We build laboratory automation and sell it through dealers, who install the machines and look after them. Their customers ask for a mobile manipulator: a wheeled robot with a six-axis arm, a gripper and its own tray rack, to carry sample trays between benches and instruments.

1. We expect to sell 120 a year.
2. The body passes a 700 mm gap and can turn right round in a 1.2 m aisle.
3. The whole robot weighs no more than 200 kg.
4. The arm carries 3 kg at its tool flange, besides the gripper, anywhere in its reach. It reaches at least 800 mm from shoulder axis to wrist axis. The flange follows ISO 9409-1-50-4-M6, so that customers can fit their own tools.
5. Trays have the ANSI/SLAS footprint of 127.76 × 85.48 mm and weigh up to 1 kg. The gripper holds them with 40 N. The robot takes at least ten along, and loads and unloads them itself.
6. It drives at 1 m/s on hard laboratory floors, and keeps its grip where a driven wheel meets a dip of 10 mm.
7. It works for 6 hours on a charge, at a mean draw of 220 W and 48 V. It charges by itself at a dock, and also from a hand charger.
8. People work beside it. It stops before it reaches them, stops when touched while creeping up to a station at 0.1 m/s, and has emergency stops within reach. The arm must not fall when power fails, and staff must be able to push a stopped robot aside.
9. A liquid spilled on top must not reach the electrics.
10. A dealer's technician can lock off the supply and exchange any drive of the arm on site with hand tools.

---

**Turning in the aisle without tipping**

The 1.2 m aisle settles the running gear. With two driven wheels at mid-length, the robot turns about its own centre. The body is 600 × 850 mm with R120 corners. The bumpers bring it to 610 × 878, and the safety edges under the deck to 640 × 890. The furthest point of their corners lies √(180² + 305²) + 140 = 494 mm from the centre, so it sweeps a 988 mm circle. Driven wheels at one end, 305 mm off centre, would sweep about 1,550 mm. I take the middle, with four swivel casters at the corners.

Casters and driven wheels now compete for the same weight. The pieces weigh about 1,790 N, and against tipping I count on 1,700. Each wheel sits on a sprung rocker pivoted 165 mm away. The spring gives 188 N at 265 mm from the pivot, which is 302 N at the wheel, and the drive's own weight brings that to about 350 N. The casters keep 1,000 N. Swung inward by their 22 mm trail, they hold 1,000 × (0.218 − 0.022) = 196 Nm sideways, against my estimate of 160 Nm from the arm starting at full reach. With 500 N on each wheel the casters would keep only 700 N, or 137 Nm, and two of them would lift off. A hard stop's 204 Nm still lifts two, but tipping the robot over takes 1,700 × 0.196 = 333 Nm.

Braking 182 kg at 1.5 m/s² would take 273 N. On the flat that asks for a friction of 273/700 = 0.39, but a wheel in a 10 mm dip presses with only 207 N, and at 137/207 = 0.66 it may slide. So the robot brakes at 0.9 m/s². That takes 164 N, and the wheel in the dip needs 82/207 = 0.40. Each wheel then works at 82 × 0.075 = 6.2 Nm, and the gearmotors are rated at 20. At 840°/s a 150 mm wheel runs at 1.1 m/s.

**Twelve trays and an arm on one deck**

Twelve trays laid flat would cover about 420 × 580 mm of deck, right under the arm. I stack them instead: four shelves at 185 mm pitch, three trays each, in a rack 145 mm deep at the near end. The arm stands 215 mm toward the far end. From there the rack's middle is 542 mm away, and the fingers, which hold a tray 130 mm in front of the flange axis, leave the wrist 412 mm from the first joint. An arm at mid-deck would have to fold its wrist to 197 mm, close to its own foot.

Cone-headed pins locate each tray and take in one that is (6 − 1.5)/2 + 0.5 = 2.75 mm off. That sets how exact the arm must be. Planetary gears with 5 arcmin of play would lose 1.3 mm at the wrist in one shoulder joint alone. I choose strain-wave reducers at 100:1, which are also short and leave the middle free for cables.

**Torque through the arm**

The upper arm is 420 mm long. The forearm adds 455 mm along and 90 mm across, so the reach is 420 + √(455² + 90²) = 884 mm. I estimate 125 Nm at the shoulder with the arm level, and 141 Nm at the fullest stretch. The large motor gives 2.0 Nm continuously; through 100:1 at 70 % that is 140 Nm, with 204 Nm peak. The elbow sees up to 66 Nm against 64 rated and 107 peak. The first joint's crossed roller bearing may take 313 Nm of tilt, and a hard stop gives it 204.

Four module sizes serve six joints. Each module is a stack of motor, brake, reducer, bearing and encoders, finished on the bench and screwed into its link as one piece. This answers the dealer's need. The technician draws the radial screws under a rubber band, parts the links, takes off output flange and drive board, and pulls the module out.

In each brake a spring throws a pin between the arms of a star on the motor shaft. A rigid star would stop the rotor dead and shock the reducer, so it slips between two linings: 2 × 0.3 × 290 N × 14.1 mm = 2.45 Nm, or 245 Nm at the shoulder. The price is play. If the pin first lands on an arm, the star turns up to 60° before it is held, and the wrist may sink 884 × sin 0.6° = 9.3 mm from the shoulder joint alone.

The links are hollow, curved and needed 120 times a year. I have them sand cast in A356 with cores and machine only where other parts fit. Steel dies would not suit that number, and milling could not reach inside the elbow's neck. Housings, shields and shafts of the modules are turned.

**The gripper**

One gearmotor drives a pinion of 9 mm pitch radius between two racks: 1.1/0.009/2 = 61 N per jaw in theory, which leaves a third for friction above the 40 N. The opening runs from 54 to 94 mm, and trays are held across their 85.48 mm. The long fingers load the worse guide with 61 × 0.139 = 8.5 Nm. A preloaded miniature carriage bears 18.

**Body, supply and leads**

The chassis is laser-cut, folded and welded steel. Four aluminium posts rise from it to a 15.88 mm arm plate. Covers are 1.52 mm steel: flat at the sides, rolled round the corners at the ends. Liquid running down a door would reach the fan's inlet, so a folded hood is welded on above and beside it. At 15 mm it stays behind the safety edge. The deck cover is formed ABS, and the ledges under the scanners' slot are routed ABS. Rack feet and pendant cradle only cover their screw holes in the deck. An O-ring therefore lies in a recess round each hole, and the screws are set in sealant. So are the deck cover's own four screws and the hose gland, which stand open to a spill.

A 48 V, 40 Ah battery lies in the base, above the wheel motors. If it keeps back a tenth, it lasts 0.9 × 40 × 48/220 = 7.9 h. One of 30 Ah would last 5.9 h. Dock contacts and a hand-charger socket feed its charging port. A lockable isolator, a breaker and two contactors follow.

Two safety scanners at opposite corners look out through a slot round the body. With the gentler braking that dips ask for, 0.9 m/s², the robot stops from full speed in 1.1²/(2 × 0.9) = 0.67 m, so their fields must reach further. The bumpers feel a touch only up to 57 mm above the floor, so more safety edges run round the cabinet just under the deck, glued to its skins and doors. Both are 20 mm deep and cover only creeping at 0.1 m/s, where stopping takes 6 mm. Bumpers, safety edges and stop buttons drop the power after 1.5 s, as the drives need 1.1/0.9 = 1.2 s to brake from full speed. The scanners only hold the robot until the way is clear. One button releases the wheel brakes for pushing.

Power and data for the joints run inside, through 12 mm bores. The gripper and its two cameras need three more 5 mm leads and one of 4 mm, which don't fit beside them, so these go in a 21 mm hose outside. The hose has 440 mm of slack, and the controller must limit the sum of the turns.

Assembly goes upward: chassis, posts, running gear, battery and sensors, base covers, cabinet, then the arm from the foot outward, tool, rack and pendant. The rack comes off with four screws.

**Checking against the brief**

Six things are still to be worked out: a shorter forearm, an arm that stops at a touch, hand releases on the wheel brakes, safety edges at mid-height, a higher stop button, and the last guards against a spill. The model doesn't have them, and they hold up its release.

- Gap and aisle: met by the body, at 640 mm and 988 mm. A travel pose that keeps the arm inside the bumpers is to be tested.
- Mass: met on paper. My budget was 160 kg, and the pieces add up to about 182, of which the battery takes 21. That is 18 below the limit of 200, but some weights are estimates, and plugs and cable ties aren't counted, so the robot is to be weighed.
- Payload: narrowly missed. At the fullest stretch, shoulder and elbow are 1 and 3 % over their continuous rating. They can pass through with 3 kg, but not hold it there for long. The forearm must be shortened; how far is to be worked out, with the top shelf still in reach, and the torque at both joints is to be measured.
- Reach: met, 884 mm, and the shorter forearm must leave at least 800. The flange follows the standard.
- Trays: twelve places. Grip force is met by calculation. I have worked out the poses for the second shelf, but the shorter forearm changes them, so all four shelves are to be tested.
- Speed: met, 1.1 m/s. Dips: the wheel drops 13 mm, and at 10 mm still presses with about 207 N. If both wheels brake alike at 0.9 m/s², that one needs a friction of 0.40, which is to be tested in a dip. The stop takes 0.67 m and 1.2 s. An emergency stop cuts the power after 1.5 s, even if the robot hasn't come to rest.
- Running time: met by calculation, 7.9 h, and still 6.3 h with a fifth lost to age. That 1,920 Wh fit into the battery's 11.9 litres, and that they last, is to be tested. Both ways of charging are provided.
- Safety: missed in four points. The arm doesn't stop at a touch. It needs safe torque limits, and how low they can lie above the reducers' friction, and how they are watched, has to be worked out. The wheel brakes can't be released when the battery is flat or locked off. They need hand releases, reached from outside, and the way there from under the battery has to be worked out, with a switch that keeps the drives off meanwhile. Stopping distances, scanner fields and the force of a touch are to be tested. The base feels a touch up to 57 mm above the floor and from 697 to 725 mm, but not between. It needs further edges there, clear of the scanners' slot. The pendant's emergency stop lies about 800 mm up, on the right of the deck, but the panel's only 245 mm, where ISO 13850 asks for at least 600. That one must move up to the cabinet, and the reach to both from every side is to be tried. The brakes hold the arm, at 245 Nm against 141 in the shoulder and 110 against 66 in the elbow, with the sag above.
- Spills: missed in two places, and to be tested once they are closed. The gap round the arm's foot is sealed, and so are the deck cover's screws, the hose gland and the screw holes under rack and pendant cradle. Hoods lead liquid on the doors past the fans' inlets. The loudspeaker's grille has no hood yet and needs one, and the four screws of the arm's foot must be set in sealant too.
- Service: the supply locks off and every module comes out whole. The work on site is to be tested.
- Volume: the processes suit 120 a year; not costed.

design.py (build123d, millimetres) builds the pieces and their assembly, and ends with product, the parts list, where each made piece names the folder of its shop programs. Its other words: bodies: what moves as one, the first standing still; joins: how the copies of a body hold; joints: a tree, each at 0 in the pose drawn; stops: copies that meet at the end of a range; couples: gears, screws, belts and cables; rolls: how it runs on the floor; springs: their two ends; cables: drawn only; order: each copy with the way it comes from, and how far; show: about six seconds of the product at work; along: threaded on before the wire is fixed; carries: the load of its use; yearly: how many are made in a year; spec: the ratings, loads, sizes and flows of such a product; drives: what moves each axis; tools: tool points with their payload. Part 1 of 5:

FILE: design.py
"""Laboratory mobile manipulator: wheeled base, cabinet, six-axis arm, gripper and tray rack."""

import math
from collections import Counter, defaultdict, namedtuple
from contextlib import contextmanager
from functools import cache
from itertools import cycle

from build123d import *


# ---------------------------------------------------------------- Main sizes

WIDTH, CORNER = 600, 120
LENGTH = 850
SKIN, BRACKET, PLATE = 1.52, 2.28, 3.42  # sheet gauges
SEAM = 1  # gap between covers
EDGE_BREAK = 0.25  # on the cut edges of covers, shelves and floor plate; flat panels and shelves are drawn without it
FLOOR_Z, COVER_Z, LEDGE_Z, SLOT_Z, BAND_Z, TOP_Z, CHAMFER_Z, DECK_Z = 24, 57, 270, 278, 322, 385, 731, 740
BASE_SEAM_Y, CABINET_SEAM_Y = 215, 265
DECK_COVER, DECK_RIM, ARM_PLATE = 3.35, 3.7, 15.88  # the cover as formed from 4 mm sheet

ARM_Y = 215
SHOULDER_HEIGHT, UPPER_ARM, ELBOW_OFFSET, FOREARM, WRIST_OFFSET, FLANGE_DROP = 253, 420, 90, 455, 150, 105
SWING, RISE, DROP = 205, 62, 40
JOINT_GAP = 1
WALL, STOCK = 4.5, 2.5  # of the castings: wall, and metal left for machining

# ---------------------------------------------------------------- Features

ADD, CUT, KEEP = Mode.ADD, Mode.SUBTRACT, Mode.INTERSECT
HERE, OVER, HALF_TURN = Location(), Rot(180, 0, 0), Rot(0, 0, 180)
TO_FRONT, TO_REAR, TO_LEFT, TO_RIGHT = Rot(90, 0, 0), Rot(-90, 0, 0), Rot(0, -90, 0), Rot(0, 90, 0)  # turn +z that way
ALONG_X, ALONG_Y = Plane.YZ.location, Plane.XZ.location  # for outlines in (y, z), and in (x, z) running toward -y
PITCH = {2: 0.4, 3: 0.5, 4: 0.7, 5: 0.8, 6: 1, 8: 1.25, 10: 1.5}
CLEAR = {2: 2.4, 3: 3.4, 4: 4.5, 5: 5.5, 6: 6.6, 8: 9, 10: 11}
HEAD = {2: 3.8, 3: 5.5, 4: 7, 5: 8.5, 6: 10, 8: 13, 10: 16}
KEY = {2: 1.5, 3: 2.5, 4: 3, 5: 4, 6: 5, 8: 6, 10: 8}
CLINCH = {4: (5.4, 7.9, 2), 5: (6.4, 8.7, 2), 6: (8.7, 11, 4)}  # shank, body, height
SUNK = 0.3  # a countersunk head lies this far below its face

Bore = namedtuple("Bore", "at d depth thread pitch sink ream", defaults=(0, 0, 0, False))  # goes down -z from its place
PinSlot = namedtuple("PinSlot", "at length width depth")  # likewise, and lies along its x
SLOT_PLAY, SLOT_TRAVEL, PIN_LEAD_IN = 0.05, 1.5, 0.4  # a dowel's room across and along its slot, and the chamfer at the mouth


def polar(radius, angle):
    return radius * math.cos(math.radians(angle)), radius * math.sin(math.radians(angle))


def circle_of(pcd, count, start=0, z=0, at=HERE):
    return [at * Pos(*polar(pcd / 2, start + 360 * k / count), z) for k in range(count)]


def spokes_of(d, count, start=0, z=0, at=HERE):
    """Places on a cylinder that look outward."""
    return [at * Rot(0, 0, start + 360 * k / count) * Pos(d / 2, 0, z) * TO_RIGHT for k in range(count)]


def corners_of(x, y, z=0, at=HERE):
    return [at * Pos(i * x / 2, j * y / 2, z) for i in (-1, 1) for j in (-1, 1)]


def plain(places, d, depth):
    return [Bore(at, d, depth) for at in places]


def clearance(places, size, depth):
    return plain(places, CLEAR[size], depth)


def countersunk(places, size, depth):
    return [Bore(at, CLEAR[size], depth, sink=2.24 * size + 2 * SUNK) for at in places]


def clinched(places, size, sheet):
    """The holes for clinch nuts, which go in from the back of the sheet."""
    return plain(places, CLINCH[size][0], sheet + 0.2)


def reamed(places, d, depth):
    return [Bore(at, d, depth, ream=True) for at in places]


def slotted(at, d, depth):
    """For a dowel that only clocks a piece: the slot points at the fit that centres it, so their distance is free."""
    return PinSlot(at, d + SLOT_TRAVEL, d + SLOT_PLAY, depth)


def tapped(places, size, length, pitch=None):
    pitch = pitch or PITCH[size]
    return [Bore(at, size, length + 2.5 * pitch, length, pitch) for at in places]


def tapped_through(places, size, wall, pitch=None):
    return tapped(places, size, wall + 2.2 * (pitch or PITCH[size]), pitch)


def half_section(points):
    """Rows (diameter, z, chamfer) as (radius, z), with the chamfers cut."""
    flat, out = [Vector(p[0] / 2, p[1]) for p in points], []
    for k, p in enumerate(points):
        cut = p[2] if len(p) > 2 else 0
        near = (flat[k - 1], flat[(k + 1) % len(flat)])
        out += [flat[k] + (n - flat[k]).normalized() * cut for n in near] if cut else [flat[k]]
    return [(p.X, p.Y) for p in out]


def spin(points, at=HERE, mode=ADD):
    """Revolves rows (diameter, z, chamfer, fillet) about the z axis of a place."""
    with BuildSketch(Plane(at * Plane.XZ.location)) as half:
        Polygon(*half_section(points), align=None)
        for d, z, _, radius in (p for p in points if len(p) > 3):
            fillet(half.vertices().sort_by_distance((d / 2, z))[0], radius)
    revolve(half.sketch, Axis(at.position, Plane(at).z_dir), mode=mode)


def ring(outer, inner, z0, z1, at=HERE, mode=ADD, edge=0):
    spin([(inner, z0, edge * bool(inner)), (outer, z0, edge), (outer, z1, edge), (inner, z1, edge * bool(inner))], at, mode)


def rod(d, z0, z1, at=HERE, mode=ADD, edge=0):
    ring(d, 0, z0, z1, at, mode, edge)


def block(x, y, z, radius=0, at=HERE, mode=ADD):
    """A box between pairs of coordinates, its upright edges rounded."""
    with BuildSketch(Plane(at * Pos(sum(x) / 2, sum(y) / 2, min(z)))) as plan:
        sides = abs(x[1] - x[0]), abs(y[1] - y[0])
        RectangleRounded(*sides, radius) if radius else Rectangle(*sides)
    extrude(plan.sketch, abs(z[1] - z[0]), mode=mode)


def prism(points, z0, z1, at=HERE, mode=ADD):
    """Extrudes an outline of rows (x, y, fillet)."""
    plane = Plane(at * Pos(0, 0, z0))
    with BuildSketch(plane) as plan:
        Polygon(*[p[:2] for p in points], align=None)
        for x, y, radius in (p for p in points if len(p) > 2):
            fillet(plan.vertices().sort_by_distance((x, y))[0], radius)
    extrude(plan.sketch, z1 - z0, plane.z_dir, mode=mode)


def strip(path, thickness, radius=None):
    """The section of a bent sheet, as rows for prism. The path is one face; the metal lies to its left."""
    radius, p = radius or thickness, [Vector(*xy) for xy in path]
    left = [Vector(a.Y - b.Y, b.X - a.X).normalized() for a, b in zip(p, p[1:])]
    face, back = [], []
    for k, here in enumerate(p):
        before, after = left[max(k - 1, 0)], left[min(k, len(left) - 1)]
        other, turn = here + (before + after) * (thickness / (1 + before.dot(after))), before.cross(after).Z
        face.append((here.X, here.Y, *[radius + thickness * (turn > 0)] * bool(turn)))
        back.append((other.X, other.Y, *[radius + thickness * (turn < 0)] * bool(turn)))
    return face + back[::-1]


def hexagon(across_flats, z0, z1, at=HERE, mode=ADD):
    prism([polar(across_flats / math.sqrt(3), 60 * k) for k in range(6)], z0, z1, at, mode)


def both(half):
    return -half, half


@cache
def drill_shape(d, depth, thread, pitch, sink):
    core = d - pitch
    rows = [(sink + 0.6, 0.3), (d, (d - sink) / 2)] if sink else [(d, 0.2)]
    rows += [(d, -thread), (core, -thread)] if thread else []
    rows += [(core, -depth), (0, -depth - 0.3 * core), (0, rows[0][1])]
    return Solid.revolve(Face(Wire.make_polygon([(w / 2, 0, z) for w, z in rows])), 360, Axis.Z)


def drill(bores):
    """Cuts the holes; threads are plain, at the major diameter."""
    add([drill_shape(*b[1:6]).moved(b.at) for b in bores], mode=CUT)


def cut_slot(slot):
    with BuildSketch(Plane(slot.at)) as plan:
        SlotOverall(slot.length, slot.width)
    extrude(plan.sketch, -slot.depth, mode=CUT)
    with BuildSketch(Plane(slot.at * OVER)) as mouth:
        SlotOverall(slot.length + 2 * PIN_LEAD_IN, slot.width + 2 * PIN_LEAD_IN)
    extrude(mouth.sketch, PIN_LEAD_IN, taper=45, mode=CUT)


def break_edges(sheet, thickness, size, holes=()):
    """Chamfers outline and windows on both faces, and the round holes of these diameters; the others are covered."""
    if size:
        skins = [edge for face in sheet.faces() if 2 * face.area / face.outer_wire().length > thickness for edge in face.edges()]
        chamfer([edge for edge, count in Counter(skins).items() if count == 1 and (not edge.is_closed or round(2 * edge.radius, 1) in holes)], size)


def threads_of(bores):
    return [{"male": False, "d": b.d, "pitch": b.pitch, "from": point(b.at), "to": point(b.at, 0, 0, -b.thread)} for b in bores]


def point(at, x=0, y=0, z=0):
    return [round(v, 3) for v in (at * Pos(x, y, z)).position]


def way(at, x=0, y=0, z=1):
    return [round(v, 6) for v in ((at * Pos(x, y, z)).position - at.position).normalized()]


def lofted(rows, wall=0):
    """A smooth oval body along X through rows (x, y0, y1, half height); with a wall, the room inside it."""
    with BuildPart() as body:
        for x, y0, y1, half in rows:
            with BuildSketch(Plane((x, (y0 + y1) / 2, 0), x_dir=(0, 0, 1), z_dir=(1, 0, 0))):
                Ellipse(half - wall, (y1 - y0) / 2 - wall)
        loft()
    return body.part.solid()


# ---------------------------------------------------------------- Screws and other standard parts


def shank(d, length):
    return [(d, -length, 0.1 * d), (0, -length)]


@cache
def make_cap_screw(d, length):
    with BuildPart() as screw:
        spin([(0, d), (HEAD[d], d, 0.1 * d), (HEAD[d], 0), (d, 0), *shank(d, length)])
        hexagon(KEY[d], 0.45 * d, d, mode=CUT)
    return screw.part


@cache
def make_button_screw(d, length):
    with BuildPart() as screw:
        spin([(0, 0.55 * d), (0.8 * d, 0.55 * d), (1.7 * d, 0.25 * d), (1.9 * d, 0.08 * d), (1.9 * d, 0), (d, 0), *shank(d, length)])
        hexagon(0.62 * d, 0.2 * d, d, mode=CUT)
    return screw.part


@cache
def make_sunk_screw(d, length):
    with BuildPart() as screw:
        spin([(0, 0), (2.24 * d, 0), (d, -0.62 * d), *shank(d, length)])
        hexagon(0.62 * d, -0.44 * d, 0, mode=CUT)
    return screw.part


@cache
def make_dowel(d, length):
    with BuildPart() as dowel:
        rod(d, 0, length, edge=0.1 * d)
    return dowel.part


@cache
def make_ring(outer, inner, height, edge=0):
    """Washers, bushes, seals, bands and bearing rings; stands on z = 0."""
    with BuildPart() as part:
        ring(outer, inner, 0, height, edge=edge)
    return part.part


@cache
def make_nut(d, across_flats, height):
    with BuildPart() as nut:
        hexagon(across_flats, 0, height)
        rod(d, 0, height, mode=CUT)
    return nut.part


@cache
def make_clinch_nut(d):
    neck, body, height = CLINCH[d]
    with BuildPart() as nut:
        spin([(d, -0.9), (neck, -0.9), (neck, 0), (body, 0), (body, height), (d, height)])
    return nut.part


def make_lock_nut():
    """M4, with a nylon insert."""
    with BuildPart() as nut:
        hexagon(7, 0, 3.2)
        spin([(0, 3.2), (6.6, 3.2), (6.6, 5, 0.5), (0, 5)])
        rod(4, 0, 5, mode=CUT)
    return nut.part


SPACER_AF, LOW_POST, HIGH_POST, POWER_POST = 5, 22, 6, 8
SPACERS = {LOW_POST: (5, 6), HIGH_POST: (8, 5), POWER_POST: (5, 6)}  # by length: the stud, and the depth of the thread


@cache
def make_standoff(length):
    """Hexagon spacer M3, male below and female above."""
    stud, depth = SPACERS[length]
    with BuildPart() as spacer:
        hexagon(SPACER_AF, 0, length)
        spin([(0, 0), (3, 0), *shank(3, stud)])
        rod(3, length - depth, length, mode=CUT)
    return spacer.part


# ---------------------------------------------------------------- Joint modules
# z runs toward the output, from the shoulder in the link that the module is screwed to.

Size = namedtuple("Size", "name od pcd bolt bolt_length height pilot land cup spline wave race race_width out_pcd out_bolt out_count "
                          "stator gap motor flange neck radials rated peak tilt watts")
# rated, peak: Nm that both motor and reducer bear. The motors give 2.0, 1.1, 0.33 and 0.27 Nm for good, and the reducers pass 70 % of it.
# tilt: Nm that the crossed roller bearing allows. At full reach and load J1 has 141 at rest, 167 while stopping and 204 in a hard stop,
# so the size 25 reducer sits on the bearing of size 32 (pitch circle 80, C = 15 kN); J4 has 50 and 57.
SIZE_25 = Size(25, 110, 100, 5, 55, 51, 86, 12, 62, 14, 11, 80, 16, 44, 6, 8, 76, 44, 34, 100, 116, 8, 140, 204, 313, 630)
SIZE_20 = Size(20, 93, 82, 5, 50, 46, 72, 12, 50, 12, 9, 60, 14, 34, 6, 6, 64, 38, 34, 92, 108, 8, 64, 107, 91, 400)
SIZE_17 = Size(17, 80, 71, 4, 45, 42, 63, 10, 43, 10, 8, 51, 13, 28, 4, 6, 56, 34, 18, 76, 92, 6, 23, 66, 64, 140)
SIZE_14 = Size(14, 75, 67, 3, 40, 40, 60, 10, 36, 9, 7, 46, 12, 25, 3, 8, 52, 32, 18, 76, 92, 6, 14, 36, 41, 110)
RATIO = 100
PRESS, SLIP, JOURNAL_FIT = 0.03, 0.04, 0.01  # interference, play and a bearing seat k5, all taken on the shaft
POCKET_PLAY = 0.6
HOUSING_FLANGE, SPLINE_Z, CUP_Z, CUP_WALL = 4, 8, 11, 0.6
JOURNAL, BEARING_OD, BEARING_WIDTH, BEARING_Z = 20, 32, 7, -3  # 6804
BEARING_SEAT = BEARING_OD + 0.02  # the outer rings are bonded under preload
SHAFT_SEAL, SEAL_WIDTH = 28, 4
INNER_SEAL, INNER_SEAL_WIDTH, INNER_SEAL_HUB = 22.225, 3.175, 27  # 5/8 x 7/8 x 1/8 inch, between wave generator and hollow shaft
O_RING_CORD, O_RING_GROOVE = 1.5, (2, 1.15)  # between circular spline and front shield; the groove's width and depth
STATOR_Z, END_TURNS, ROTOR_BORE, HUB_SEAT, ROTOR_SHAFT_BORE = -5, 4, 23, 19, 16.5
TUBE, TUBE_GROUND, TUBE_BORE, TUBE_SEAT = 15.875, 15.8, 12, 15
WEB, RIM, RIM_WIDTH, SPIGOT, SPIGOT_LENGTH, SPIGOT_RECESS = 7, 12, 15, 19, 3, 3.5  # output flange
BAND, BAND_STRETCH = 1.5, 1.2
TIE, RADIAL_SCREW, CLOCK_PIN, CLOCK_SLOT = 3, 4, 4, 4.2
POST_PCD, BOARD = 52, 1.6

# The brake's star sits in a friction clutch: hub flange, lining, star, lining, pressure plate, disc spring, adjusting nut.
# The plate is keyed to two flats of the hub, so both linings carry torque.
STAR, STAR_ROOT, STAR_THICK, STAR_ARMS = 43, 34, 2.28, 6
HUB_Z0, HUB_FLANGE, HUB_SLEEVE, HUB_PITCH, HUB_FLATS, HUB_END = 0.8, 1.5, 24, 1, 22, 12
LINING, PRESSURE_PLATE, KEY_PLAY, WEAR = (32, HUB_SLEEVE + 0.2, 0.8), 1.52, 0.3, 0.5  # wear: how far plate and nut can follow the linings
CLUTCH_NUT, CLUTCH_NUT_THICK, NUT_SLOT = 30, 3.04, (3, 1.2)  # slots for a socket with four pegs
STAR_Z = HUB_Z0 + HUB_FLANGE + LINING[2]
PRESSURE_PLATE_Z = STAR_Z + STAR_THICK + LINING[2]
BRAKE_SPRING_Z = PRESSURE_PLATE_Z + PRESSURE_PLATE
HUB_THREAD, FLATS_Z = (BRAKE_SPRING_Z - WEAR, HUB_END), PRESSURE_PLATE_Z - WEAR
# The disc springs work on the flat of their curve: 0.1 of wear costs 3 to 6 % of the force. With friction 0.3 on two faces at r = 14.1 the stars
# slip at 2.45, 1.1, 0.4 and 0.23 Nm, and each nut is set to that on the bench. At the joint this is 245 Nm against 141 of weight at J2,
# 110 against 66 at J3, 40 against 15 at J4 and 23 against 9 at J5, and less than the reducers bear for a moment (369, 191, 143, 70).
DiscSpring = namedtuple("DiscSpring", "thick cone squeeze newtons")
BRAKE_SPRINGS = {SIZE_25: DiscSpring(0.55, 0.8, 0.6, 290), SIZE_20: DiscSpring(0.45, 0.65, 0.5, 130),
                 SIZE_17: DiscSpring(0.35, 0.5, 0.4, 47), SIZE_14: DiscSpring(0.3, 0.45, 0.35, 27)}
BRAKE_RADIUS, SOLENOID, SOLENOID_PITCH, SOLENOID_NOSE, SOLENOID_HEAD = 20, 12, 0.5, 7, 3

ENCODER_RING, MOTOR_RING_Z, OUTPUT_RING_Z, RING_WIDTH, TAIL_Z = 26, HUB_END, 16.5, 3, 27.5
DISC, DISC_THICK, DISC_BORE, BOARD_D, BOARD_BORE = 59, 3.04, 17, 66, 15
DISC_TOP = LOW_POST + DISC_THICK
LEAD_RADIUS, LEAD_WAY, BRAKE_ANGLE, MOTOR_ANGLE, READER_ANGLE = 26, 5.5, 60, 180, 300
Guide = namedtuple("Guide", "d bore radius")  # the tube that takes the motor's wires past the star
LARGE_GUIDE, SMALL_GUIDE, GUIDE_SEAT = Guide(8, 6, 26.5), Guide(5.5, 4.5, 25.5), 8


def is_long(size):
    return size.motor == SIZE_25.motor


def guide_of(size):
    return LARGE_GUIDE if is_long(size) else SMALL_GUIDE


def guide_at(size):
    return Pos(*polar(guide_of(size).radius, MOTOR_ANGLE))


def shaft_end(size):
    """The front of the rotor shaft, inside the flexspline."""
    return CUP_Z + (11 if is_long(size) else 9)


def o_ring_bore(size):
    return size.cup + 16


def rear_z(size):
    """The back of the motor housing."""
    return STATOR_Z - size.motor - 11


def rear_of(size):
    """Brake, encoders and board are built up from here, along +z."""
    return Pos(0, 0, rear_z(size)) * OVER


def stack_bolts(size, z=0, at=HERE):
    return circle_of(size.pcd, 8, 22.5, z, at)


def stack_ties(size, z=0, at=HERE):
    """Two screws hold the module together outside its link."""
    return circle_of(size.pcd, 2, 0, z, at)


def stack_holes(size, z, depth):
    return clearance(stack_bolts(size, z), size.bolt, depth) + clearance(stack_ties(size, z), TIE, depth)


def head_z(size):
    return size.bolt_length - 9.5


def output_bolts(size, z=0, at=HERE):
    return circle_of(size.out_pcd, size.out_count, 0, z, at)


def posts(z=0, at=HERE):
    return circle_of(POST_PCD, 3, 0, z, at)


def motor_housing_profile(size):
    core_end, floor, rear = STATOR_Z - size.motor + END_TURNS, STATOR_Z - size.motor - 2, rear_z(size)
    return [(SHAFT_SEAL, rear, 0.3), (size.pilot - 1, rear, 1), (size.pilot - 1, -size.land - 1), (size.pilot - SLIP, -size.land),
            (size.pilot - SLIP, 0), (size.od, 0, 0.3), (size.od, HOUSING_FLANGE, 0.3), (size.stator + SLIP, HOUSING_FLANGE, 0.5),
            (size.stator + SLIP, core_end), (size.stator - 3, core_end), (size.stator - 3, floor), (BEARING_SEAT, floor, 0.3),
            (BEARING_SEAT, floor - BEARING_WIDTH - 0.5), (SHAFT_SEAL, floor - BEARING_WIDTH - 0.5)]


def motor_housing_holes(size):
    guide, way_out = guide_of(size), [rear_of(size) * guide_at(size)]
    return (clearance(stack_bolts(size, HOUSING_FLANGE), size.bolt, HOUSING_FLANGE + 0.5)
            + tapped_through(stack_ties(size, HOUSING_FLANGE), TIE, HOUSING_FLANGE)
            + tapped(posts(at=rear_of(size)), 3, 6)
            + plain(way_out, guide.bore, 16) + plain(way_out, guide.d + 0.1, GUIDE_SEAT))


def make_motor_housing(size):
    with BuildPart() as housing:
        spin(motor_housing_profile(size))
        drill(motor_housing_holes(size))
    return housing.part


def front_shield_profile(size):
    seat_end = BEARING_Z + BEARING_WIDTH
    return [(BEARING_SEAT, BEARING_Z, 0.3), (size.stator, BEARING_Z, 0.5), (size.stator, HOUSING_FLANGE), (size.od, HOUSING_FLANGE, 0.3),
            (size.od, SPLINE_Z, 0.3), (size.cup + 12 - SLIP, SPLINE_Z), (size.cup + 12 - SLIP, SPLINE_Z + 1.5, 0.4),
            (SHAFT_SEAL, SPLINE_Z + 1.5, 0.5), (SHAFT_SEAL, seat_end), (BEARING_SEAT, seat_end)]


def front_shield_holes(size):
    return stack_holes(size, SPLINE_Z, SPLINE_Z - HOUSING_FLANGE + 0.5)


def make_front_shield(size):
    with BuildPart() as shield:
        spin(front_shield_profile(size))
        drill(front_shield_holes(size))
    return shield.part


def rotor_shaft_profile(size, stock=0):
    """Two sizes share each shaft. stock: for grinding."""
    front, rear, magnets = shaft_end(size), rear_z(size), STATOR_Z - size.motor + END_TURNS
    tail, floor, hub, journal = rear - OUTPUT_RING_Z + 1.2, STATOR_Z - size.motor - 2, HUB_SEAT + PRESS + stock, JOURNAL + JOURNAL_FIT + stock
    return [(ROTOR_SHAFT_BORE, tail), (hub, tail, 0.4), (hub, rear - HUB_Z0), (journal, rear - HUB_Z0, 0.15), (journal, floor),
            (ROTOR_BORE, floor), (ROTOR_BORE, magnets - 3), (ROTOR_BORE + 2, magnets - 3), (ROTOR_BORE + 2, magnets),
            (ROTOR_BORE - SLIP, magnets), (ROTOR_BORE - SLIP, BEARING_Z, 0.3), (journal, BEARING_Z), (journal, CUP_Z, 0.15),
            (hub, CUP_Z), (hub, front, 0.4), (ROTOR_SHAFT_BORE, front)]


def make_rotor_shaft(size):
    with BuildPart() as shaft:
        spin(rotor_shaft_profile(size))
    return shaft.part


def hollow_shaft_profile(size, d=TUBE_GROUND):
    """Pressed into the reducer's inner ring, so that the output flange comes off without it. The inner seal slides on over the tail's chamfers."""
    end, rear, seat, tail = size.height + JOINT_GAP - SPIGOT_RECESS, rear_z(size), TUBE_SEAT + PRESS, TUBE_SEAT - SLIP
    return [(TUBE_BORE, rear - TAIL_Z, 0.4), (tail, rear - TAIL_Z, 0.4), (tail, rear - OUTPUT_RING_Z), (d, rear - OUTPUT_RING_Z, 0.2),
            (d, race_z(size)), (seat, race_z(size)), (seat, end, 0.4), (TUBE_BORE, end, 0.4)]


def make_hollow_shaft(size):
    with BuildPart() as shaft:
        spin(hollow_shaft_profile(size))
    return shaft.part


def flange_hub():
    return [(TUBE_SEAT, WEB, 0.3), (TUBE_SEAT, -SPIGOT_LENGTH, 0.2), (SPIGOT - SLIP, -SPIGOT_LENGTH, 0.4), (SPIGOT - SLIP, 0)]


def output_flange_profile(size):
    """z = 0 lies on the reducer's inner ring."""
    recess = size.flange - 2 * RIM_WIDTH
    return [*flange_hub(), (size.flange - SLIP, 0, 0.3), (size.flange - SLIP, RIM, 0.8), (recess, RIM, 0.5), (recess, WEB)]


def radial_screws(size, d, at=HERE):
    return spokes_of(d, size.radials, 180 / size.radials, RIM / 2, at)


def clock_pin(size, at=HERE):
    return spokes_of(size.flange, 1, 0, RIM / 3, at)[0]


def output_flange_holes(size):
    return (clearance(output_bolts(size, WEB), size.out_bolt, WEB + 0.5) + tapped(radial_screws(size, size.flange), RADIAL_SCREW, 11)
            + reamed([clock_pin(size)], CLOCK_PIN, 8))


def make_output_flange(size):
    with BuildPart() as flange:
        spin(output_flange_profile(size))
        drill(output_flange_holes(size))
    return flange.part


BRAKE_HUB_PROFILE = [(HUB_SEAT, HUB_Z0, 0.2), (LINING[0], HUB_Z0, 0.2), (LINING[0], HUB_Z0 + HUB_FLANGE, 0.2), (HUB_SLEEVE - SLIP, HUB_Z0 + HUB_FLANGE),
                     (HUB_SLEEVE - SLIP, HUB_END, 0.5), (HUB_SEAT, HUB_END, 0.2)]


def make_brake_hub():
    with BuildPart() as hub:
        spin(BRAKE_HUB_PROFILE)
        for side in both(1):
            block(both(HUB_SLEEVE / 2), (side * HUB_FLATS / 2, side * HUB_SLEEVE), (FLATS_Z, HUB_END), mode=CUT)
    return hub.part


def make_pressure_plate():
    with BuildPart() as plate:
        with BuildSketch():
            Circle(LINING[0] / 2)
            with BuildSketch(mode=CUT):
                Circle((HUB_SLEEVE + KEY_PLAY) / 2)
                Rectangle(LINING[0], HUB_FLATS + KEY_PLAY, mode=KEEP)
        extrude(amount=PRESSURE_PLATE)
    return plate.part


CLUTCH_NUT_HOLES = tapped_through([Pos(0, 0, CLUTCH_NUT_THICK)], HUB_SLEEVE, CLUTCH_NUT_THICK, HUB_PITCH)


def clutch_nut_z(size):
    spring = BRAKE_SPRINGS[size]
    return BRAKE_SPRING_Z + spring.thick + spring.cone - spring.squeeze


def make_clutch_nut():
    with BuildPart() as nut:
        with BuildSketch():
            Circle(CLUTCH_NUT / 2)
            with PolarLocations(CLUTCH_NUT / 2, 4):
                Rectangle(2 * NUT_SLOT[1], NUT_SLOT[0], mode=CUT)
        extrude(amount=CLUTCH_NUT_THICK)
        drill(CLUTCH_NUT_HOLES)
    return nut.part


STAR_HOLES = reamed([Pos(0, 0, STAR_THICK)], HUB_SLEEVE, STAR_THICK + 2)


def make_brake_star():
    arm = 4
    with BuildPart() as star:
        with BuildSketch():
            Circle(STAR_ROOT / 2)
            with PolarLocations(STAR / 2 - 4, STAR_ARMS):
                RectangleRounded(8, arm, 1)
        extrude(amount=STAR_THICK)
        drill(STAR_HOLES)
    return star.part


SOLENOID_AT = Pos(*polar(BRAKE_RADIUS, BRAKE_ANGLE))
READER_SCREWS = [Pos(*polar(18, READER_ANGLE + side), DISC_THICK) for side in both(15)]
DISC_HOLES = (tapped_through([SOLENOID_AT * Pos(0, 0, DISC_THICK)], SOLENOID, DISC_THICK, SOLENOID_PITCH)
              + reamed([Pos(0, 0, DISC_THICK)], DISC_BORE, DISC_THICK + 2) + clearance(READER_SCREWS, 2, DISC_THICK + 0.5)
              + clearance(posts(DISC_THICK), 3, DISC_THICK + 0.5))


def make_shield_disc():
    """Screens the board from the rotor's field, takes its heat, and carries solenoid, encoder reader and tail bush."""
    with BuildPart() as disc:
        with BuildSketch():
            Circle(DISC / 2)
            for angle, width in ((MOTOR_ANGLE, LARGE_GUIDE.d + 0.6), (READER_ANGLE, LEAD_WAY)):
                with PolarLocations(LEAD_RADIUS + 6, 1, angle):
                    SlotCenterToCenter(12, width, mode=CUT)
        extrude(amount=DISC_THICK)
        drill(DISC_HOLES)
    return disc.part


TRUNK_PLUG = 20.5  # power and bus come in and go on at y = ± this
LEAD_PLUGS = {MOTOR_ANGLE: (-25, 9), BRAKE_ANGLE: polar(26, 28), READER_ANGLE: polar(25, 330)}
FUSED_PLUG = (1.5, -28.5)  # 48 V behind a 2 A fuse, and CAN, for tool socket and LED ring
GAP_PAD, GAP_PAD_AT = (9, 19, HIGH_POST + 0.7, 1), Pos(-16.5, 9)  # between the lower switches of the bridge and the shield disc


def make_drive_board():
    with BuildPart() as board:
        with BuildSketch():
            Circle(BOARD_D / 2)
            Circle(BOARD_BORE / 2, mode=CUT)
            with Locations(posts()):
                Circle(1.6, mode=CUT)
            with PolarLocations(LEAD_RADIUS + 6, 3, BRAKE_ANGLE):
                SlotCenterToCenter(12, LEAD_WAY, mode=CUT)
        extrude(amount=BOARD)
    return board.part


# Bought parts of a joint


def make_stator(size):
    front, back, turns = STATOR_Z, STATOR_Z - size.motor, size.stator - 6
    with BuildPart() as stator:
        spin([(size.gap + 3, back, 1), (turns, back, 1), (turns, back + END_TURNS), (size.stator, back + END_TURNS, 0.4),
              (size.stator, front - END_TURNS), (turns, front - END_TURNS), (turns, front, 1), (size.gap + 3, front, 1),
              (size.gap + 3, front - END_TURNS), (size.gap + 1, front - END_TURNS), (size.gap + 1, back + END_TURNS), (size.gap + 3, back + END_TURNS)])
    return stator.part


def make_rotor(size):
    with BuildPart() as rotor:
        ring(size.gap, ROTOR_BORE, STATOR_Z - size.motor + END_TURNS, STATOR_Z - END_TURNS, edge=0.4)
    return rotor.part


def race_z(size):
    return size.height + JOINT_GAP - size.race_width


def roller_track(size, play):
    """The square section of the crossed rollers."""
    middle, half = race_z(size) + size.race_width / 3 + 0.5, size.race_width / 4 + play
    return [(size.race, middle - half), (size.race + 2 * half, middle), (size.race, middle + half), (size.race - 2 * half, middle)]


def make_circular_spline(size):
    top = SPLINE_Z + size.spline
    with BuildPart() as spline:
        spin([(size.cup + 12, SPLINE_Z, 0.3), (size.od, SPLINE_Z, 0.3), (size.od, top), (size.cup + 0.6, top),
              (size.cup + 0.6, SPLINE_Z + 2), (size.cup + 12, SPLINE_Z + 2)])
        ring(o_ring_bore(size) + 2 * O_RING_GROOVE[0], o_ring_bore(size), SPLINE_Z, SPLINE_Z + O_RING_GROOVE[1], mode=CUT)
        drill(stack_holes(size, top, size.spline))
    return spline.part


def make_flexspline(size):
    end, boss, inside = race_z(size), size.cup - 14, size.cup - 2 * CUP_WALL
    with BuildPart() as cup:
        spin([(inside, CUP_Z), (size.cup, CUP_Z), (size.cup, end - 0.5, 1), (boss, end - 0.5), (boss, end), (TUBE + 1, end),
              (TUBE + 1, end - 4), (boss, end - 4), (boss, end - 0.5 - CUP_WALL), (inside, end - 0.5 - CUP_WALL, 0.6)])
    return cup.part


def make_wave_generator(size):
    """Plug and thin-section bearing; the plug's hub runs on past the rotor shaft, and is bored for the inner seal."""
    outer, ball = size.cup - 2 * CUP_WALL - 0.2, size.cup / 11
    seat, top = shaft_end(size), shaft_end(size) + INNER_SEAL_WIDTH + 0.3
    with BuildPart() as generator:
        ring(outer, HUB_SEAT, CUP_Z, CUP_Z + size.wave, edge=0.3)
        for z in (CUP_Z, CUP_Z + size.wave * 0.75):
            ring(outer - 2, outer - 2 - ball * 1.5, z, z + size.wave / 4, mode=CUT)
        spin([(HUB_SEAT, seat - 3), (INNER_SEAL_HUB, seat - 3), (INNER_SEAL_HUB, top, 0.3), (INNER_SEAL, top, 0.3), (INNER_SEAL, seat), (HUB_SEAT, seat)])
    return generator.part


def make_outer_race(size):
    bottom, end, top = SPLINE_Z + size.spline, race_z(size), size.height
    with BuildPart() as race:
        spin([(size.cup + 3, bottom), (size.od, bottom), (size.od, top, 0.3), (size.race + 8, top), (size.race + 8, top - 3),
              (size.race + 0.1, top - 3), (size.race + 0.1, end - 0.5), (size.cup + 3, end - 1.5)])
        spin(roller_track(size, 0.05), mode=CUT)
        drill(stack_holes(size, top, top - bottom))
        for at in stack_bolts(size, top) + stack_ties(size, top):
            rod(HEAD[size.bolt] + 0.6, head_z(size) - top, 0, at, CUT)
    return race.part


def inner_race_holes(size):
    return tapped(output_bolts(size, size.height + JOINT_GAP), size.out_bolt, size.race_width - 3)


def make_inner_race(size):
    top = size.height + JOINT_GAP
    with BuildPart() as race:
        spin([(TUBE_SEAT, race_z(size), 0.2), (size.race, race_z(size), 0.3), (size.race, top, 0.3), (SPIGOT, top, 0.3),
              (SPIGOT, top - SPIGOT_RECESS), (TUBE_SEAT, top - SPIGOT_RECESS)])
        spin(roller_track(size, 0))
        drill(inner_race_holes(size))
    return race.part


@cache
def make_lip_seal(outer, shaft, width):
    with BuildPart() as seal:
        spin([(outer + 0.2, 0), (outer + 0.2, width), (shaft + 1.5, width), (shaft - 0.7, width / 3), (shaft + 1, 0), (shaft + 2.6, width - 1), (outer - 2, width - 1), (outer - 2, 0)])
    return seal.part


def make_output_seal(size):
    return make_lip_seal(size.race + 8, size.race, 3)


def make_band(size):
    """Covers the radial screws; it is stretched onto its seat."""
    return make_ring(size.neck, size.neck - 2 * BAND - BAND_STRETCH, RIM)


def make_o_ring(size):
    with BuildPart() as o_ring:
        Torus((o_ring_bore(size) + O_RING_CORD) / 2, O_RING_CORD / 2)
    return o_ring.part


def make_brake_spring(size):
    """A disc spring at its free height: it is drawn half its squeeze into the pressure plate, and half into the nut."""
    (outer, inner, _), (thick, cone, squeeze, _) = LINING, BRAKE_SPRINGS[size]
    low, high = -squeeze / 2, cone - squeeze / 2
    with BuildPart() as spring:
        spin([(outer, low), (outer, low + thick), (inner, high + thick), (inner, high)])
    return spring.part


BRAKE_PIN, BRAKE_STROKE, PIN_TIP = 4, 3, STAR_Z + STAR_THICK + 0.7 - DISC_TOP


def make_brake_solenoid():
    """z = 0 is the back of the shield disc; its nose guides the pin up to the star.
    1300 turns of 32 ohms: 1.5 A for 20 ms pull with 3 N over the whole stroke, and a tenth of that current (0.7 W) holds the pin."""
    thread_end, shoulder, nose = -DISC_THICK - 1, MOTOR_RING_Z - DISC_TOP, PIN_TIP + 0.5
    with BuildPart() as solenoid:
        spin([(0, SOLENOID_HEAD), (SOLENOID + 2, SOLENOID_HEAD, 0.5), (SOLENOID + 2, 0), (SOLENOID, 0), (SOLENOID, thread_end), (SOLENOID - 1, thread_end),
              (SOLENOID - 1, shoulder, 0.5), (SOLENOID_NOSE, shoulder), (SOLENOID_NOSE, nose, 0.5), (BRAKE_PIN + 0.06, nose), (BRAKE_PIN + 0.06, 1), (0, 1)])
    return solenoid.part


def make_brake_pin():
    """Energised, it stands clear of the star; without current a spring of 1 N throws it between the arms in 3 ms.
    The motor takes the star's load off it before it is pulled."""
    with BuildPart() as pin:
        rod(BRAKE_PIN, PIN_TIP, 0.95, edge=0.3)
    return pin.part


READER_HOLES = tapped([at * Pos(0, 0, -DISC_THICK) for at in READER_SCREWS], 2, 6)


def make_encoder_reader():
    """z = 0 is the inner face of the shield disc. Both rings are absolute."""
    with BuildPart() as reader:
        block((ENCODER_RING / 2 + 0.5, LEAD_RADIUS + 2), both(8), (MOTOR_RING_Z - LOW_POST, 0), 1, Rot(0, 0, READER_ANGLE))
        drill(READER_HOLES)
    return reader.part


def make_tail_bush():
    """A slit clip bearing; its barb snaps behind the disc."""
    bore, top = TUBE_SEAT + SLIP, DISC_THICK + 1
    with BuildPart() as bush:
        spin([(bore, -1.6, 0.2), (DISC_BORE - 0.3, -1.6), (DISC_BORE + 0.8, -0.1), (DISC_BORE, -0.1), (DISC_BORE, DISC_THICK), (DISC_BORE + 5, DISC_THICK),
              (DISC_BORE + 5, top), (bore, top, 0.2)])
        block((0, DISC_BORE), both(1.5), (-2, top), mode=CUT)
    return bush.part


def make_wire_guide(guide):
    return make_ring(guide.d, guide.bore, GUIDE_SEAT + DISC_TOP, 0.2)


# ---------------------------------------------------------------- Links
# In each link X runs outward along the arm and Y toward the side of the joint caps.

FOOT_SQUARE, FOOT_FLANGE, FOOT_D, FOOT_STEP, FOOT_TOP, FOOT_BOLTS = 150, 18, 144, 154, 178, 122
BARREL_BACK, BARREL_FRONT, SHOULDER_D, ELBOW_D = -72, 88, 118, 114
BIG_CAP, SMALL_CAP, BIG_CAP_THICK, CAP_THICK, CAP_LAND, CAP_RIM = 110, 86, 8, 6, 9, 8
HUB_BACK = -142
NECK_END, NECK_BEND, NECK_ARC, NECK_STRAIGHT = 100, 75, 95, 20
FOREARM_D, FOREARM_BARREL, LINK_START, LINK_INSIDE, LINK_FACE, BOSS_FACE, SIDE_COVER = 100, 146, 156, 44, 76, -50, 14
J5_X = FOREARM - NECK_END
WRIST_D, WRIST_BOTTOM, WRIST_TOP, LIGHT_RING, WRIST_CAP = 100, -73, 88, 12, 8
UPPER_ARM_ROWS = [(10, -134, -95, 49), (60, -138, -92, 54), (110, -140, -73, 57), (155, -140, -60, 58), (200, -140, -57, 58),
                  (255, -140, -60, 57), (310, -140, -73, 54), (360, -138, -92, 50), (410, -134, -95, 45)]

FOOT = Pos(0, ARM_Y, DECK_Z - DECK_COVER)
SHOULDER = FOOT * Rot(0, 0, SWING) * Pos(0, 0, SHOULDER_HEIGHT)
UPPER = SHOULDER * Rot(0, -RISE, 0)
ELBOW = UPPER * Pos(UPPER_ARM, 0, 0) * Rot(0, RISE + DROP, 0)
FORE = ELBOW * Pos(NECK_END, 0, ELBOW_OFFSET)
WRIST = FORE * Pos(J5_X, -WRIST_OFFSET, 0) * Rot(0, -DROP, 0)
TOOL = WRIST * Pos(0, 0, -FLANGE_DROP) * Rot(0, 0, -SWING)

# A module's FACE looks out of its link; the MOUTH of the socket on its output looks into the next link.
J1_FACE, J1_MOUTH = Pos(0, 0, FOOT_TOP), Pos(0, 0, FOOT_TOP + JOINT_GAP - SHOULDER_HEIGHT)
J2_FACE, J2_MOUTH = Pos(0, BARREL_BACK, 0) * TO_FRONT, Pos(0, BARREL_BACK - JOINT_GAP, 0) * TO_FRONT
J3_FACE, J3_MOUTH = J2_FACE, Pos(UPPER_ARM, 0, 0) * J2_MOUTH
J4_FACE, J4_MOUTH = Pos(JOINT_GAP, 0, 0) * TO_LEFT, Pos(NECK_END, 0, ELBOW_OFFSET) * TO_LEFT
J5_FACE, J5_MOUTH = Pos(J5_X, BOSS_FACE, 0) * TO_FRONT, Pos(0, WRIST_OFFSET + BOSS_FACE - JOINT_GAP, 0) * TO_FRONT
J6_FACE, J6_MOUTH = Pos(0, 0, WRIST_BOTTOM) * OVER, Pos(0, 0, FLANGE_DROP + WRIST_BOTTOM - JOINT_GAP) * OVER

SHOULDER_CAP = Pos(0, BARREL_FRONT, 0) * TO_REAR
ELBOW_CAP = SHOULDER_CAP * Rot(0, 0, 5)
HUB_CAPS = [Pos(x, HUB_BACK, 0) * TO_FRONT * Rot(0, 0, 45) for x in (0, UPPER_ARM)]
FOREARM_CAP = Pos(FOREARM_BARREL, 0, 0) * TO_RIGHT * Rot(0, 0, 45)
WRIST_LID = Pos(0, 0, WRIST_TOP) * Rot(0, 0, 30)
LINK_COVER = Pos(0, LINK_FACE, 0) * TO_REAR


def seat_of(face, size):
    return face * Pos(0, 0, -size.height)


def cap_screws(d, z=0, at=HERE):
    return circle_of(d - CAP_LAND - 1, 4, 0, z, at)


def barrel_room(size, inside, length, opening):
    """The cored room of a barrel from its FACE inward: pocket, pilot, the room behind, and the rim for the cap."""
    land, pocket, pilot = -size.height - size.land, size.od + POCKET_PLAY - 2 * STOCK, size.pilot - 2 * STOCK
    return [(0, 0), (pocket, 0), (pocket, STOCK - size.height), (pilot, STOCK - size.height), (pilot, land), (inside[0], land, 0, 3),
            (inside[1], CAP_RIM + 4 - length, 0, 3), (opening, CAP_RIM - length), (opening, -length), (0, -length)]


def module_seat(face, size):
    """Machines the pocket, the shoulder and the H7 pilot bore."""
    pocket, land = size.od + POCKET_PLAY, -size.height - size.land
    spin([(0, 0), (pocket + 1, 0), (pocket, -0.5), (pocket, -size.height), (size.pilot, -size.height, 0.5), (size.pilot, land - 1), (0, land - 1)], face, CUT)


def seat_holes(face, size):
    return tapped_through(stack_bolts(size, at=seat_of(face, size)), size.bolt, size.land)


def socket(mouth, size):
    """Machines the H7 socket for an output flange, the rebate for the band and the slot for the clocking pin."""
    spin([(0, 0), (size.flange + 1, 0), (size.flange, 0.5), (size.flange, RIM), (0, RIM)], mouth, CUT)
    ring(size.neck + 8, size.neck - 2 * BAND, 0, RIM, mouth, CUT)
    block((size.flange / 2 - 2, size.neck / 2), both(CLOCK_SLOT / 2), (0, RIM / 3 + CLOCK_SLOT / 2 + 0.5), at=mouth, mode=CUT)


def socket_holes(mouth, size):
    return countersunk(radial_screws(size, size.neck - 2 * BAND, mouth), RADIAL_SCREW, (size.neck - size.flange) / 2)


def socket_room(size, inside):
    """The cored room of a socket, from its MOUTH inward."""
    return [(0, 0), (size.flange - 2 * STOCK, 0), (size.flange - 2 * STOCK, RIM + 3), (inside, RIM + 9)]


def cap_holes(at, d):
    return tapped(cap_screws(d, at=at), 3, 6.5)


def crease(part, *bodies):
    """The edges along which the bodies meet."""
    return [e for e in part.edges() if all(body.shell().distance_to(e @ 0.4) < 0.01 for body in bodies)]


def turned(points, at):
    with BuildPart() as body:
        spin(points, at)
    return body.part.solid()


# Foot

FOOT_PORT_Z, FOOT_PORT, FOOT_SPOT = 22, 20, 30
FOOT_PORTS = [Rot(0, 0, turn) * Pos(0, -FOOT_SQUARE / 2 - 1, FOOT_PORT_Z + lift) * TO_FRONT for turn, lift in ((0, 0), (90, 16))]
FOOT_SCREWS = corners_of(FOOT_BOLTS, FOOT_BOLTS, FOOT_FLANGE)
FOOT_WINDOW, SEAL_COVE = (FOOT_SQUARE + 12, FOOT_SQUARE + 12, 12), 4  # the window of the deck cover
FOOT_PIN, FOOT_PIN_DEPTH, FOOT_PIN_PCD, FOOT_PIN_ANGLE = 6, 10, 162, 57  # one dowel stands in a hole, the other in a slot
FOOT_PINS = [Rot(0, 0, FOOT_PIN_ANGLE) * Pos(x, 0) for x in both(FOOT_PIN_PCD / 2)]
FOOT_PIN_HOLE = Bore(FOOT_PINS[0] * OVER, FOOT_PIN, FOOT_PIN_DEPTH, sink=FOOT_PIN + 2 * PIN_LEAD_IN, ream=True)
FOOT_PIN_SLOT = slotted(FOOT_PINS[1] * OVER, FOOT_PIN, FOOT_PIN_DEPTH)
FOOT_HOLES = clearance(FOOT_SCREWS, 8, FOOT_FLANGE + 1) + seat_holes(J1_FACE, SIZE_25) + tapped_through(FOOT_PORTS, FOOT_PORT, 14, 1.5)


@cache
def foot_skin():
    with BuildPart() as skin:
        with BuildSketch():
            RectangleRounded(FOOT_SQUARE, FOOT_SQUARE, 10)
        extrude(amount=FOOT_FLANGE, taper=1.5)
        spin([(0, 0), (FOOT_D, 0), (FOOT_D - 6, FOOT_STEP, 0, 7), (SIZE_25.neck + 1, FOOT_STEP + 4, 0, 3), (SIZE_25.neck, FOOT_TOP), (0, FOOT_TOP)])
        for port in FOOT_PORTS:
            high = port.position.Z + 19
            with BuildSketch(Plane(Rot(0, 0, 90 * (port is FOOT_PORTS[1])) * Pos(0, 8 - FOOT_SQUARE / 2))):
                RectangleRounded(40, 24, 4)
            extrude(amount=high, taper=1.5)
    return skin.part


@cache
def foot_room():
    size, land = SIZE_25, FOOT_TOP - SIZE_25.height - SIZE_25.land
    pocket, pilot, floor = size.od + POCKET_PLAY - 2 * STOCK, size.pilot - 2 * STOCK, FOOT_TOP - size.height + STOCK
    return turned([(0, 0), (FOOT_D - 16, 0), (FOOT_D - 16, land, 0, 8), (pilot, land), (pilot, floor), (pocket, floor), (pocket, FOOT_TOP), (0, FOOT_TOP)], HERE)


def make_foot():
    with BuildPart() as foot:
        add(foot_skin())
        add(foot_room(), mode=CUT)
        module_seat(J1_FACE, SIZE_25)
        for port in FOOT_PORTS:
            rod(FOOT_SPOT, 0, 5, port, CUT)
        drill([*FOOT_HOLES, FOOT_PIN_HOLE])
        cut_slot(FOOT_PIN_SLOT)
    return foot.part


def make_foot_seal():
    """Fills the gap between foot and deck cover, so that spills stay on the deck."""
    with BuildPart() as seal:
        for z, size in ((0, FOOT_WINDOW), (DECK_COVER, FOOT_WINDOW), (DECK_COVER + SEAL_COVE, (FOOT_SQUARE - 2, FOOT_SQUARE - 2, 10))):
            with BuildSketch(Plane.XY.offset(z)):
                RectangleRounded(*size)
        loft(ruled=True)
        add(foot_skin(), mode=CUT)
    return seal.part


# Shoulder

BARREL = BARREL_FRONT - BARREL_BACK
SHOULDER_HOLES = seat_holes(J2_FACE, SIZE_25) + socket_holes(J1_MOUTH, SIZE_25) + cap_holes(SHOULDER_CAP, BIG_CAP)


@cache
def shoulder_skin():
    neck, rise = SIZE_25.neck, -J1_MOUTH.position.Z
    barrel = turned([(0, 0), (neck, 0), (SHOULDER_D, -20), (SHOULDER_D, BARREL_BACK - 30, 0, 300), (BIG_CAP, -BARREL), (0, -BARREL)], J2_FACE)
    column = turned([(0, 0), (neck, 0), (neck, RIM + 1), (neck - 4, rise - 4), (0, rise - 4)], J1_MOUTH)
    with BuildPart() as skin:
        add([barrel, column])
        fillet(crease(skin, barrel, column), 10)
    return skin.part


@cache
def shoulder_room():
    size = SIZE_25
    with BuildPart() as neck:
        spin([*socket_room(size, size.neck - 12), (size.neck - 16, 60), (0, 60)], J1_MOUTH * Rot(0, 0, 90))
        rod(SHOULDER_D - 1, -size.height - size.land + 1, 5, J2_FACE, CUT)
    with BuildPart() as room:
        spin(barrel_room(size, (SHOULDER_D - 2 * WALL, BIG_CAP - 2 * WALL + 1), BARREL, BIG_CAP - 2 * CAP_LAND - 2), J2_FACE)
        add(neck.part)
    return room.part


def make_shoulder():
    with BuildPart() as shoulder:
        add(shoulder_skin())
        add(shoulder_room(), mode=CUT)
        module_seat(J2_FACE, SIZE_25)
        socket(J1_MOUTH, SIZE_25)
        drill(SHOULDER_HOLES)
    return shoulder.part


# Upper arm

HUBS = [(J2_MOUTH, SIZE_25), (J3_MOUTH, SIZE_20)]
HUB_DEPTH = BARREL_BACK - JOINT_GAP - HUB_BACK
SMALL_OPENING = SMALL_CAP - 2 * CAP_LAND
TIE_ROWS, TIE_ANGLE = (UPPER_ARM_ROWS[2], UPPER_ARM_ROWS[6]), 60  # screws for the cable ties inside, which are left out


def on_upper_arm(row, angle):
    """A place on the oval at one of its rows, that looks outward."""
    x, y0, y1, half = row
    across, up = polar(1, angle)
    spot = Vector(x, (y0 + y1) / 2 + across * (y1 - y0) / 2, up * half)
    return Plane(spot, z_dir=lofted(UPPER_ARM_ROWS).faces().sort_by(SortBy.AREA)[-1].normal_at(spot)).location


UPPER_TIE_SCREWS = [on_upper_arm(row, angle) for row in TIE_ROWS for angle in both(TIE_ANGLE)]
UPPER_ARM_HOLES = ([b for hub in HUBS for b in socket_holes(*hub)] + [b for at in HUB_CAPS for b in cap_holes(at, SMALL_CAP)]
                   + tapped_through(UPPER_TIE_SCREWS, 3, WALL + 1))

def outward(mouth):
    """The same place, its X pointing away from the upper arm's middle."""
    return mouth * Rot(0, 0, 180 * (mouth is J2_MOUTH))


@cache
def upper_arm_skin():
    tube = lofted(UPPER_ARM_ROWS)
    hubs = [turned([(0, 0), (size.neck, 0), (size.neck, HUB_DEPTH - 7, 0, 14), (SMALL_CAP, HUB_DEPTH), (0, HUB_DEPTH)], outward(mouth)) for mouth, size in HUBS]
    with BuildPart() as skin:
        add([tube, *hubs])
        fillet([edge for hub in hubs for edge in crease(skin, tube, hub)], 6)
    return skin.part


@cache
def upper_arm_room():
    with BuildPart() as tube:
        add(lofted(UPPER_ARM_ROWS, WALL))
        for mouth, size in HUBS:
            rod(SMALL_CAP + 4, HUB_DEPTH - CAP_RIM - 4, HUB_DEPTH, outward(mouth), CUT)
    with BuildPart() as room:
        add(tube.part)
        for mouth, size in HUBS:
            inside = size.neck - 2 * WALL
            spin([*socket_room(size, inside), (inside, HUB_DEPTH - CAP_RIM - 4, 0, 9), (SMALL_OPENING, HUB_DEPTH - CAP_RIM - 1),
                  (SMALL_OPENING, HUB_DEPTH), (0, HUB_DEPTH)], outward(mouth))
    return room.part


def make_upper_arm():
    with BuildPart() as arm:
        add(upper_arm_skin())
        add(upper_arm_room(), mode=CUT)
        for hub in HUBS:
            socket(*hub)
        drill(UPPER_ARM_HOLES)
    return arm.part


# Elbow

BEND_CENTRE = (NECK_END - NECK_STRAIGHT, 0, ELBOW_OFFSET - NECK_BEND)
ELBOW_TIE_SCREWS = [Pos(*BEND_CENTRE) * Rot(0, -along, 0) * Pos(0, 0, NECK_BEND) * Rot(above, 0, 0) * Pos(0, SIZE_17.neck / 2, 0) * TO_REAR
                    for along, above in ((22, 10), (56, 45))]
ELBOW_HOLES = (seat_holes(J3_FACE, SIZE_20) + socket_holes(J4_MOUTH, SIZE_17) + cap_holes(ELBOW_CAP, BIG_CAP)
               + tapped_through(ELBOW_TIE_SCREWS, 3, WALL + 1))


def swan_neck(d):
    with BuildPart() as neck:
        with BuildSketch(Plane(Pos(*BEND_CENTRE) * Rot(0, -NECK_ARC, 0) * Pos(0, 0, NECK_BEND) * TO_RIGHT)):
            Circle(d / 2)
        revolve(axis=Axis(BEND_CENTRE, (0, 1, 0)), revolution_arc=NECK_ARC)
    return neck.part.solid()


@cache
def elbow_skin():
    barrel = turned([(0, 0), (SIZE_20.neck, 0), (ELBOW_D, BARREL_BACK, 0, 150), (BIG_CAP, -BARREL), (0, -BARREL)], J3_FACE * HALF_TURN)
    neck = swan_neck(SIZE_17.neck)
    with BuildPart() as skin:
        add([barrel, neck])
        fillet(crease(skin, barrel, neck), 15)
        rod(SIZE_17.neck, 0, NECK_STRAIGHT, J4_MOUTH * HALF_TURN)
    return skin.part


@cache
def elbow_room():
    size, inside = SIZE_20, SIZE_17.neck - 2 * WALL
    with BuildPart() as neck:
        add(swan_neck(inside))
        rod(ELBOW_D - 6, -size.height - size.land + 1, 5, J3_FACE, CUT)
        spin([*socket_room(SIZE_17, inside)[:-1], (inside, NECK_STRAIGHT), (0, NECK_STRAIGHT)], J4_MOUTH * HALF_TURN)
    with BuildPart() as room:
        spin(barrel_room(size, (ELBOW_D - 2 * WALL - 1, BIG_CAP - 2 * WALL), BARREL, BIG_CAP - 2 * CAP_LAND - 2), J3_FACE)
        add(neck.part)
    return room.part


def make_elbow():
    with BuildPart() as elbow:
        add(elbow_skin())
        add(elbow_room(), mode=CUT)
        module_seat(J3_FACE, SIZE_20)
        socket(J4_MOUTH, SIZE_17)
        drill(ELBOW_HOLES)
    return elbow.part


# Forearm

LINK_WIDTH = SIZE_14.neck
COVER_SCREW_RADIUS = LINK_WIDTH / 2 - 6
COVER_SPOTS = [(LINK_START - COVER_SCREW_RADIUS, 0), (J5_X + COVER_SCREW_RADIUS, 0), *[(x, y) for x in (190, 298) for y in both(COVER_SCREW_RADIUS)]]
FOREARM_HOLES = (seat_holes(J4_FACE, SIZE_17) + seat_holes(J5_FACE, SIZE_14) + cap_holes(FOREARM_CAP, SMALL_CAP)
                 + tapped([LINK_COVER * Pos(*spot) for spot in COVER_SPOTS], 3, 7))


def link_outline(inset=0, z=0, at=HERE, start=LINK_START):
    with BuildSketch(Plane(at * Pos((start + J5_X) / 2, 0, z))) as outline:
        SlotCenterToCenter(J5_X - start, LINK_WIDTH - 2 * inset)
    return outline.sketch


def side_link(inset):
    """The channel beside the J4 barrel; its back has draft both ways."""
    back, lean = LINK_INSIDE + inset, 1.5
    with BuildPart() as link:
        extrude(link_outline(inset, at=LINK_COVER), LINK_INSIDE + inset - LINK_FACE)
        prism([(back, 0), (back + lean, LINK_WIDTH / 2), (back - 1, LINK_WIDTH / 2), (back - 1, -LINK_WIDTH / 2), (back + lean, -LINK_WIDTH / 2)],
              0, FOREARM, ALONG_X, CUT)
        fillet([e for e in link.edges() if e.bounding_box().max.Y < back + 2 and abs(e.center().Z) > 1], 10 - inset)
    return link.part


def saddle(inset, end):
    """Joins the barrel to the channel."""
    with BuildPart() as joint:
        rod(LINK_WIDTH - 2 * inset, 0, LINK_FACE, Pos(LINK_START, 0, 0) * TO_REAR)
        block((0, end), (0, LINK_FACE), both(LINK_WIDTH), mode=KEEP)
    return joint.part


@cache
def forearm_skin():
    barrel = turned([(0, JOINT_GAP), (FOREARM_D - 4, JOINT_GAP), (FOREARM_D, JOINT_GAP + 4), (FOREARM_D, FOREARM_BARREL - 8),
                     (SMALL_CAP, FOREARM_BARREL), (0, FOREARM_BARREL)], TO_RIGHT * Rot(0, 0, -90))
    root = saddle(0.5, FOREARM_BARREL - 8).solid()
    with BuildPart() as skin:
        add([barrel, root])
        fillet([edge for edge in crease(skin, barrel, root) if edge.geom_type != GeomType.CIRCLE], 12)
        add(side_link(0))
        rod(LINK_WIDTH - 1, BOSS_FACE - LINK_FACE + 1, 0, J5_FACE * HALF_TURN)
    return skin.part


@cache
def forearm_room():
    size, inside = SIZE_14, LINK_WIDTH - 2 * WALL
    with BuildPart() as channel:
        add(side_link(WALL))
        block((LINK_START - 34, LINK_START - 18), (20, LINK_FACE - 5), both(14), 0)
        for spot in COVER_SPOTS:
            rod(10, LINK_INSIDE - LINK_FACE, 0, LINK_COVER * Pos(*spot), CUT)
    with BuildPart() as room:
        spin(barrel_room(SIZE_17, (FOREARM_D - 2 * WALL,) * 2, FOREARM_BARREL - JOINT_GAP - 3, SMALL_OPENING), J4_FACE * Rot(0, 0, -90))
        rod(SMALL_OPENING, -4, 0, FOREARM_CAP * Rot(0, 0, -135))
        add(channel.part)
        spin([*barrel_room(size, (inside - 2, inside), 0, 0)[:6], (inside - 2, BOSS_FACE - LINK_INSIDE + 8), (SMALL_OPENING + 1, BOSS_FACE - LINK_INSIDE),
              (SMALL_OPENING + 1, BOSS_FACE - LINK_FACE + 5), (0, BOSS_FACE - LINK_FACE + 5)], J5_FACE * HALF_TURN)
    return room.part


def make_forearm():
    with BuildPart() as forearm:
        add(forearm_skin())
        add(forearm_room(), mode=CUT)
        module_seat(J4_FACE, SIZE_17)
        module_seat(J5_FACE, SIZE_14)
        drill(FOREARM_HOLES)
    return forearm.part


# Wrist

WRIST_HOLES = seat_holes(J6_FACE, SIZE_14) + socket_holes(J5_MOUTH, SIZE_14) + cap_holes(WRIST_LID, WRIST_D)
WRIST_NECK = J5_MOUTH.position.Y


@cache
def wrist_skin():
    barrel = turned([(0, WRIST_BOTTOM), (WRIST_D - 14, WRIST_BOTTOM), (WRIST_D, WRIST_BOTTOM + 14, 0, 12), (WRIST_D, WRIST_TOP), (0, WRIST_TOP)], Rot(0, 0, -90))
    neck = turned([(0, 0), (SIZE_14.neck, 0), (SIZE_14.neck, 30, 0, 200), (SIZE_14.neck - 10, WRIST_NECK), (0, WRIST_NECK)], J5_MOUTH * Rot(0, 0, 90))
    with BuildPart() as skin:
        add([barrel, neck])
        fillet(crease(skin, barrel, neck), 10)
    return skin.part
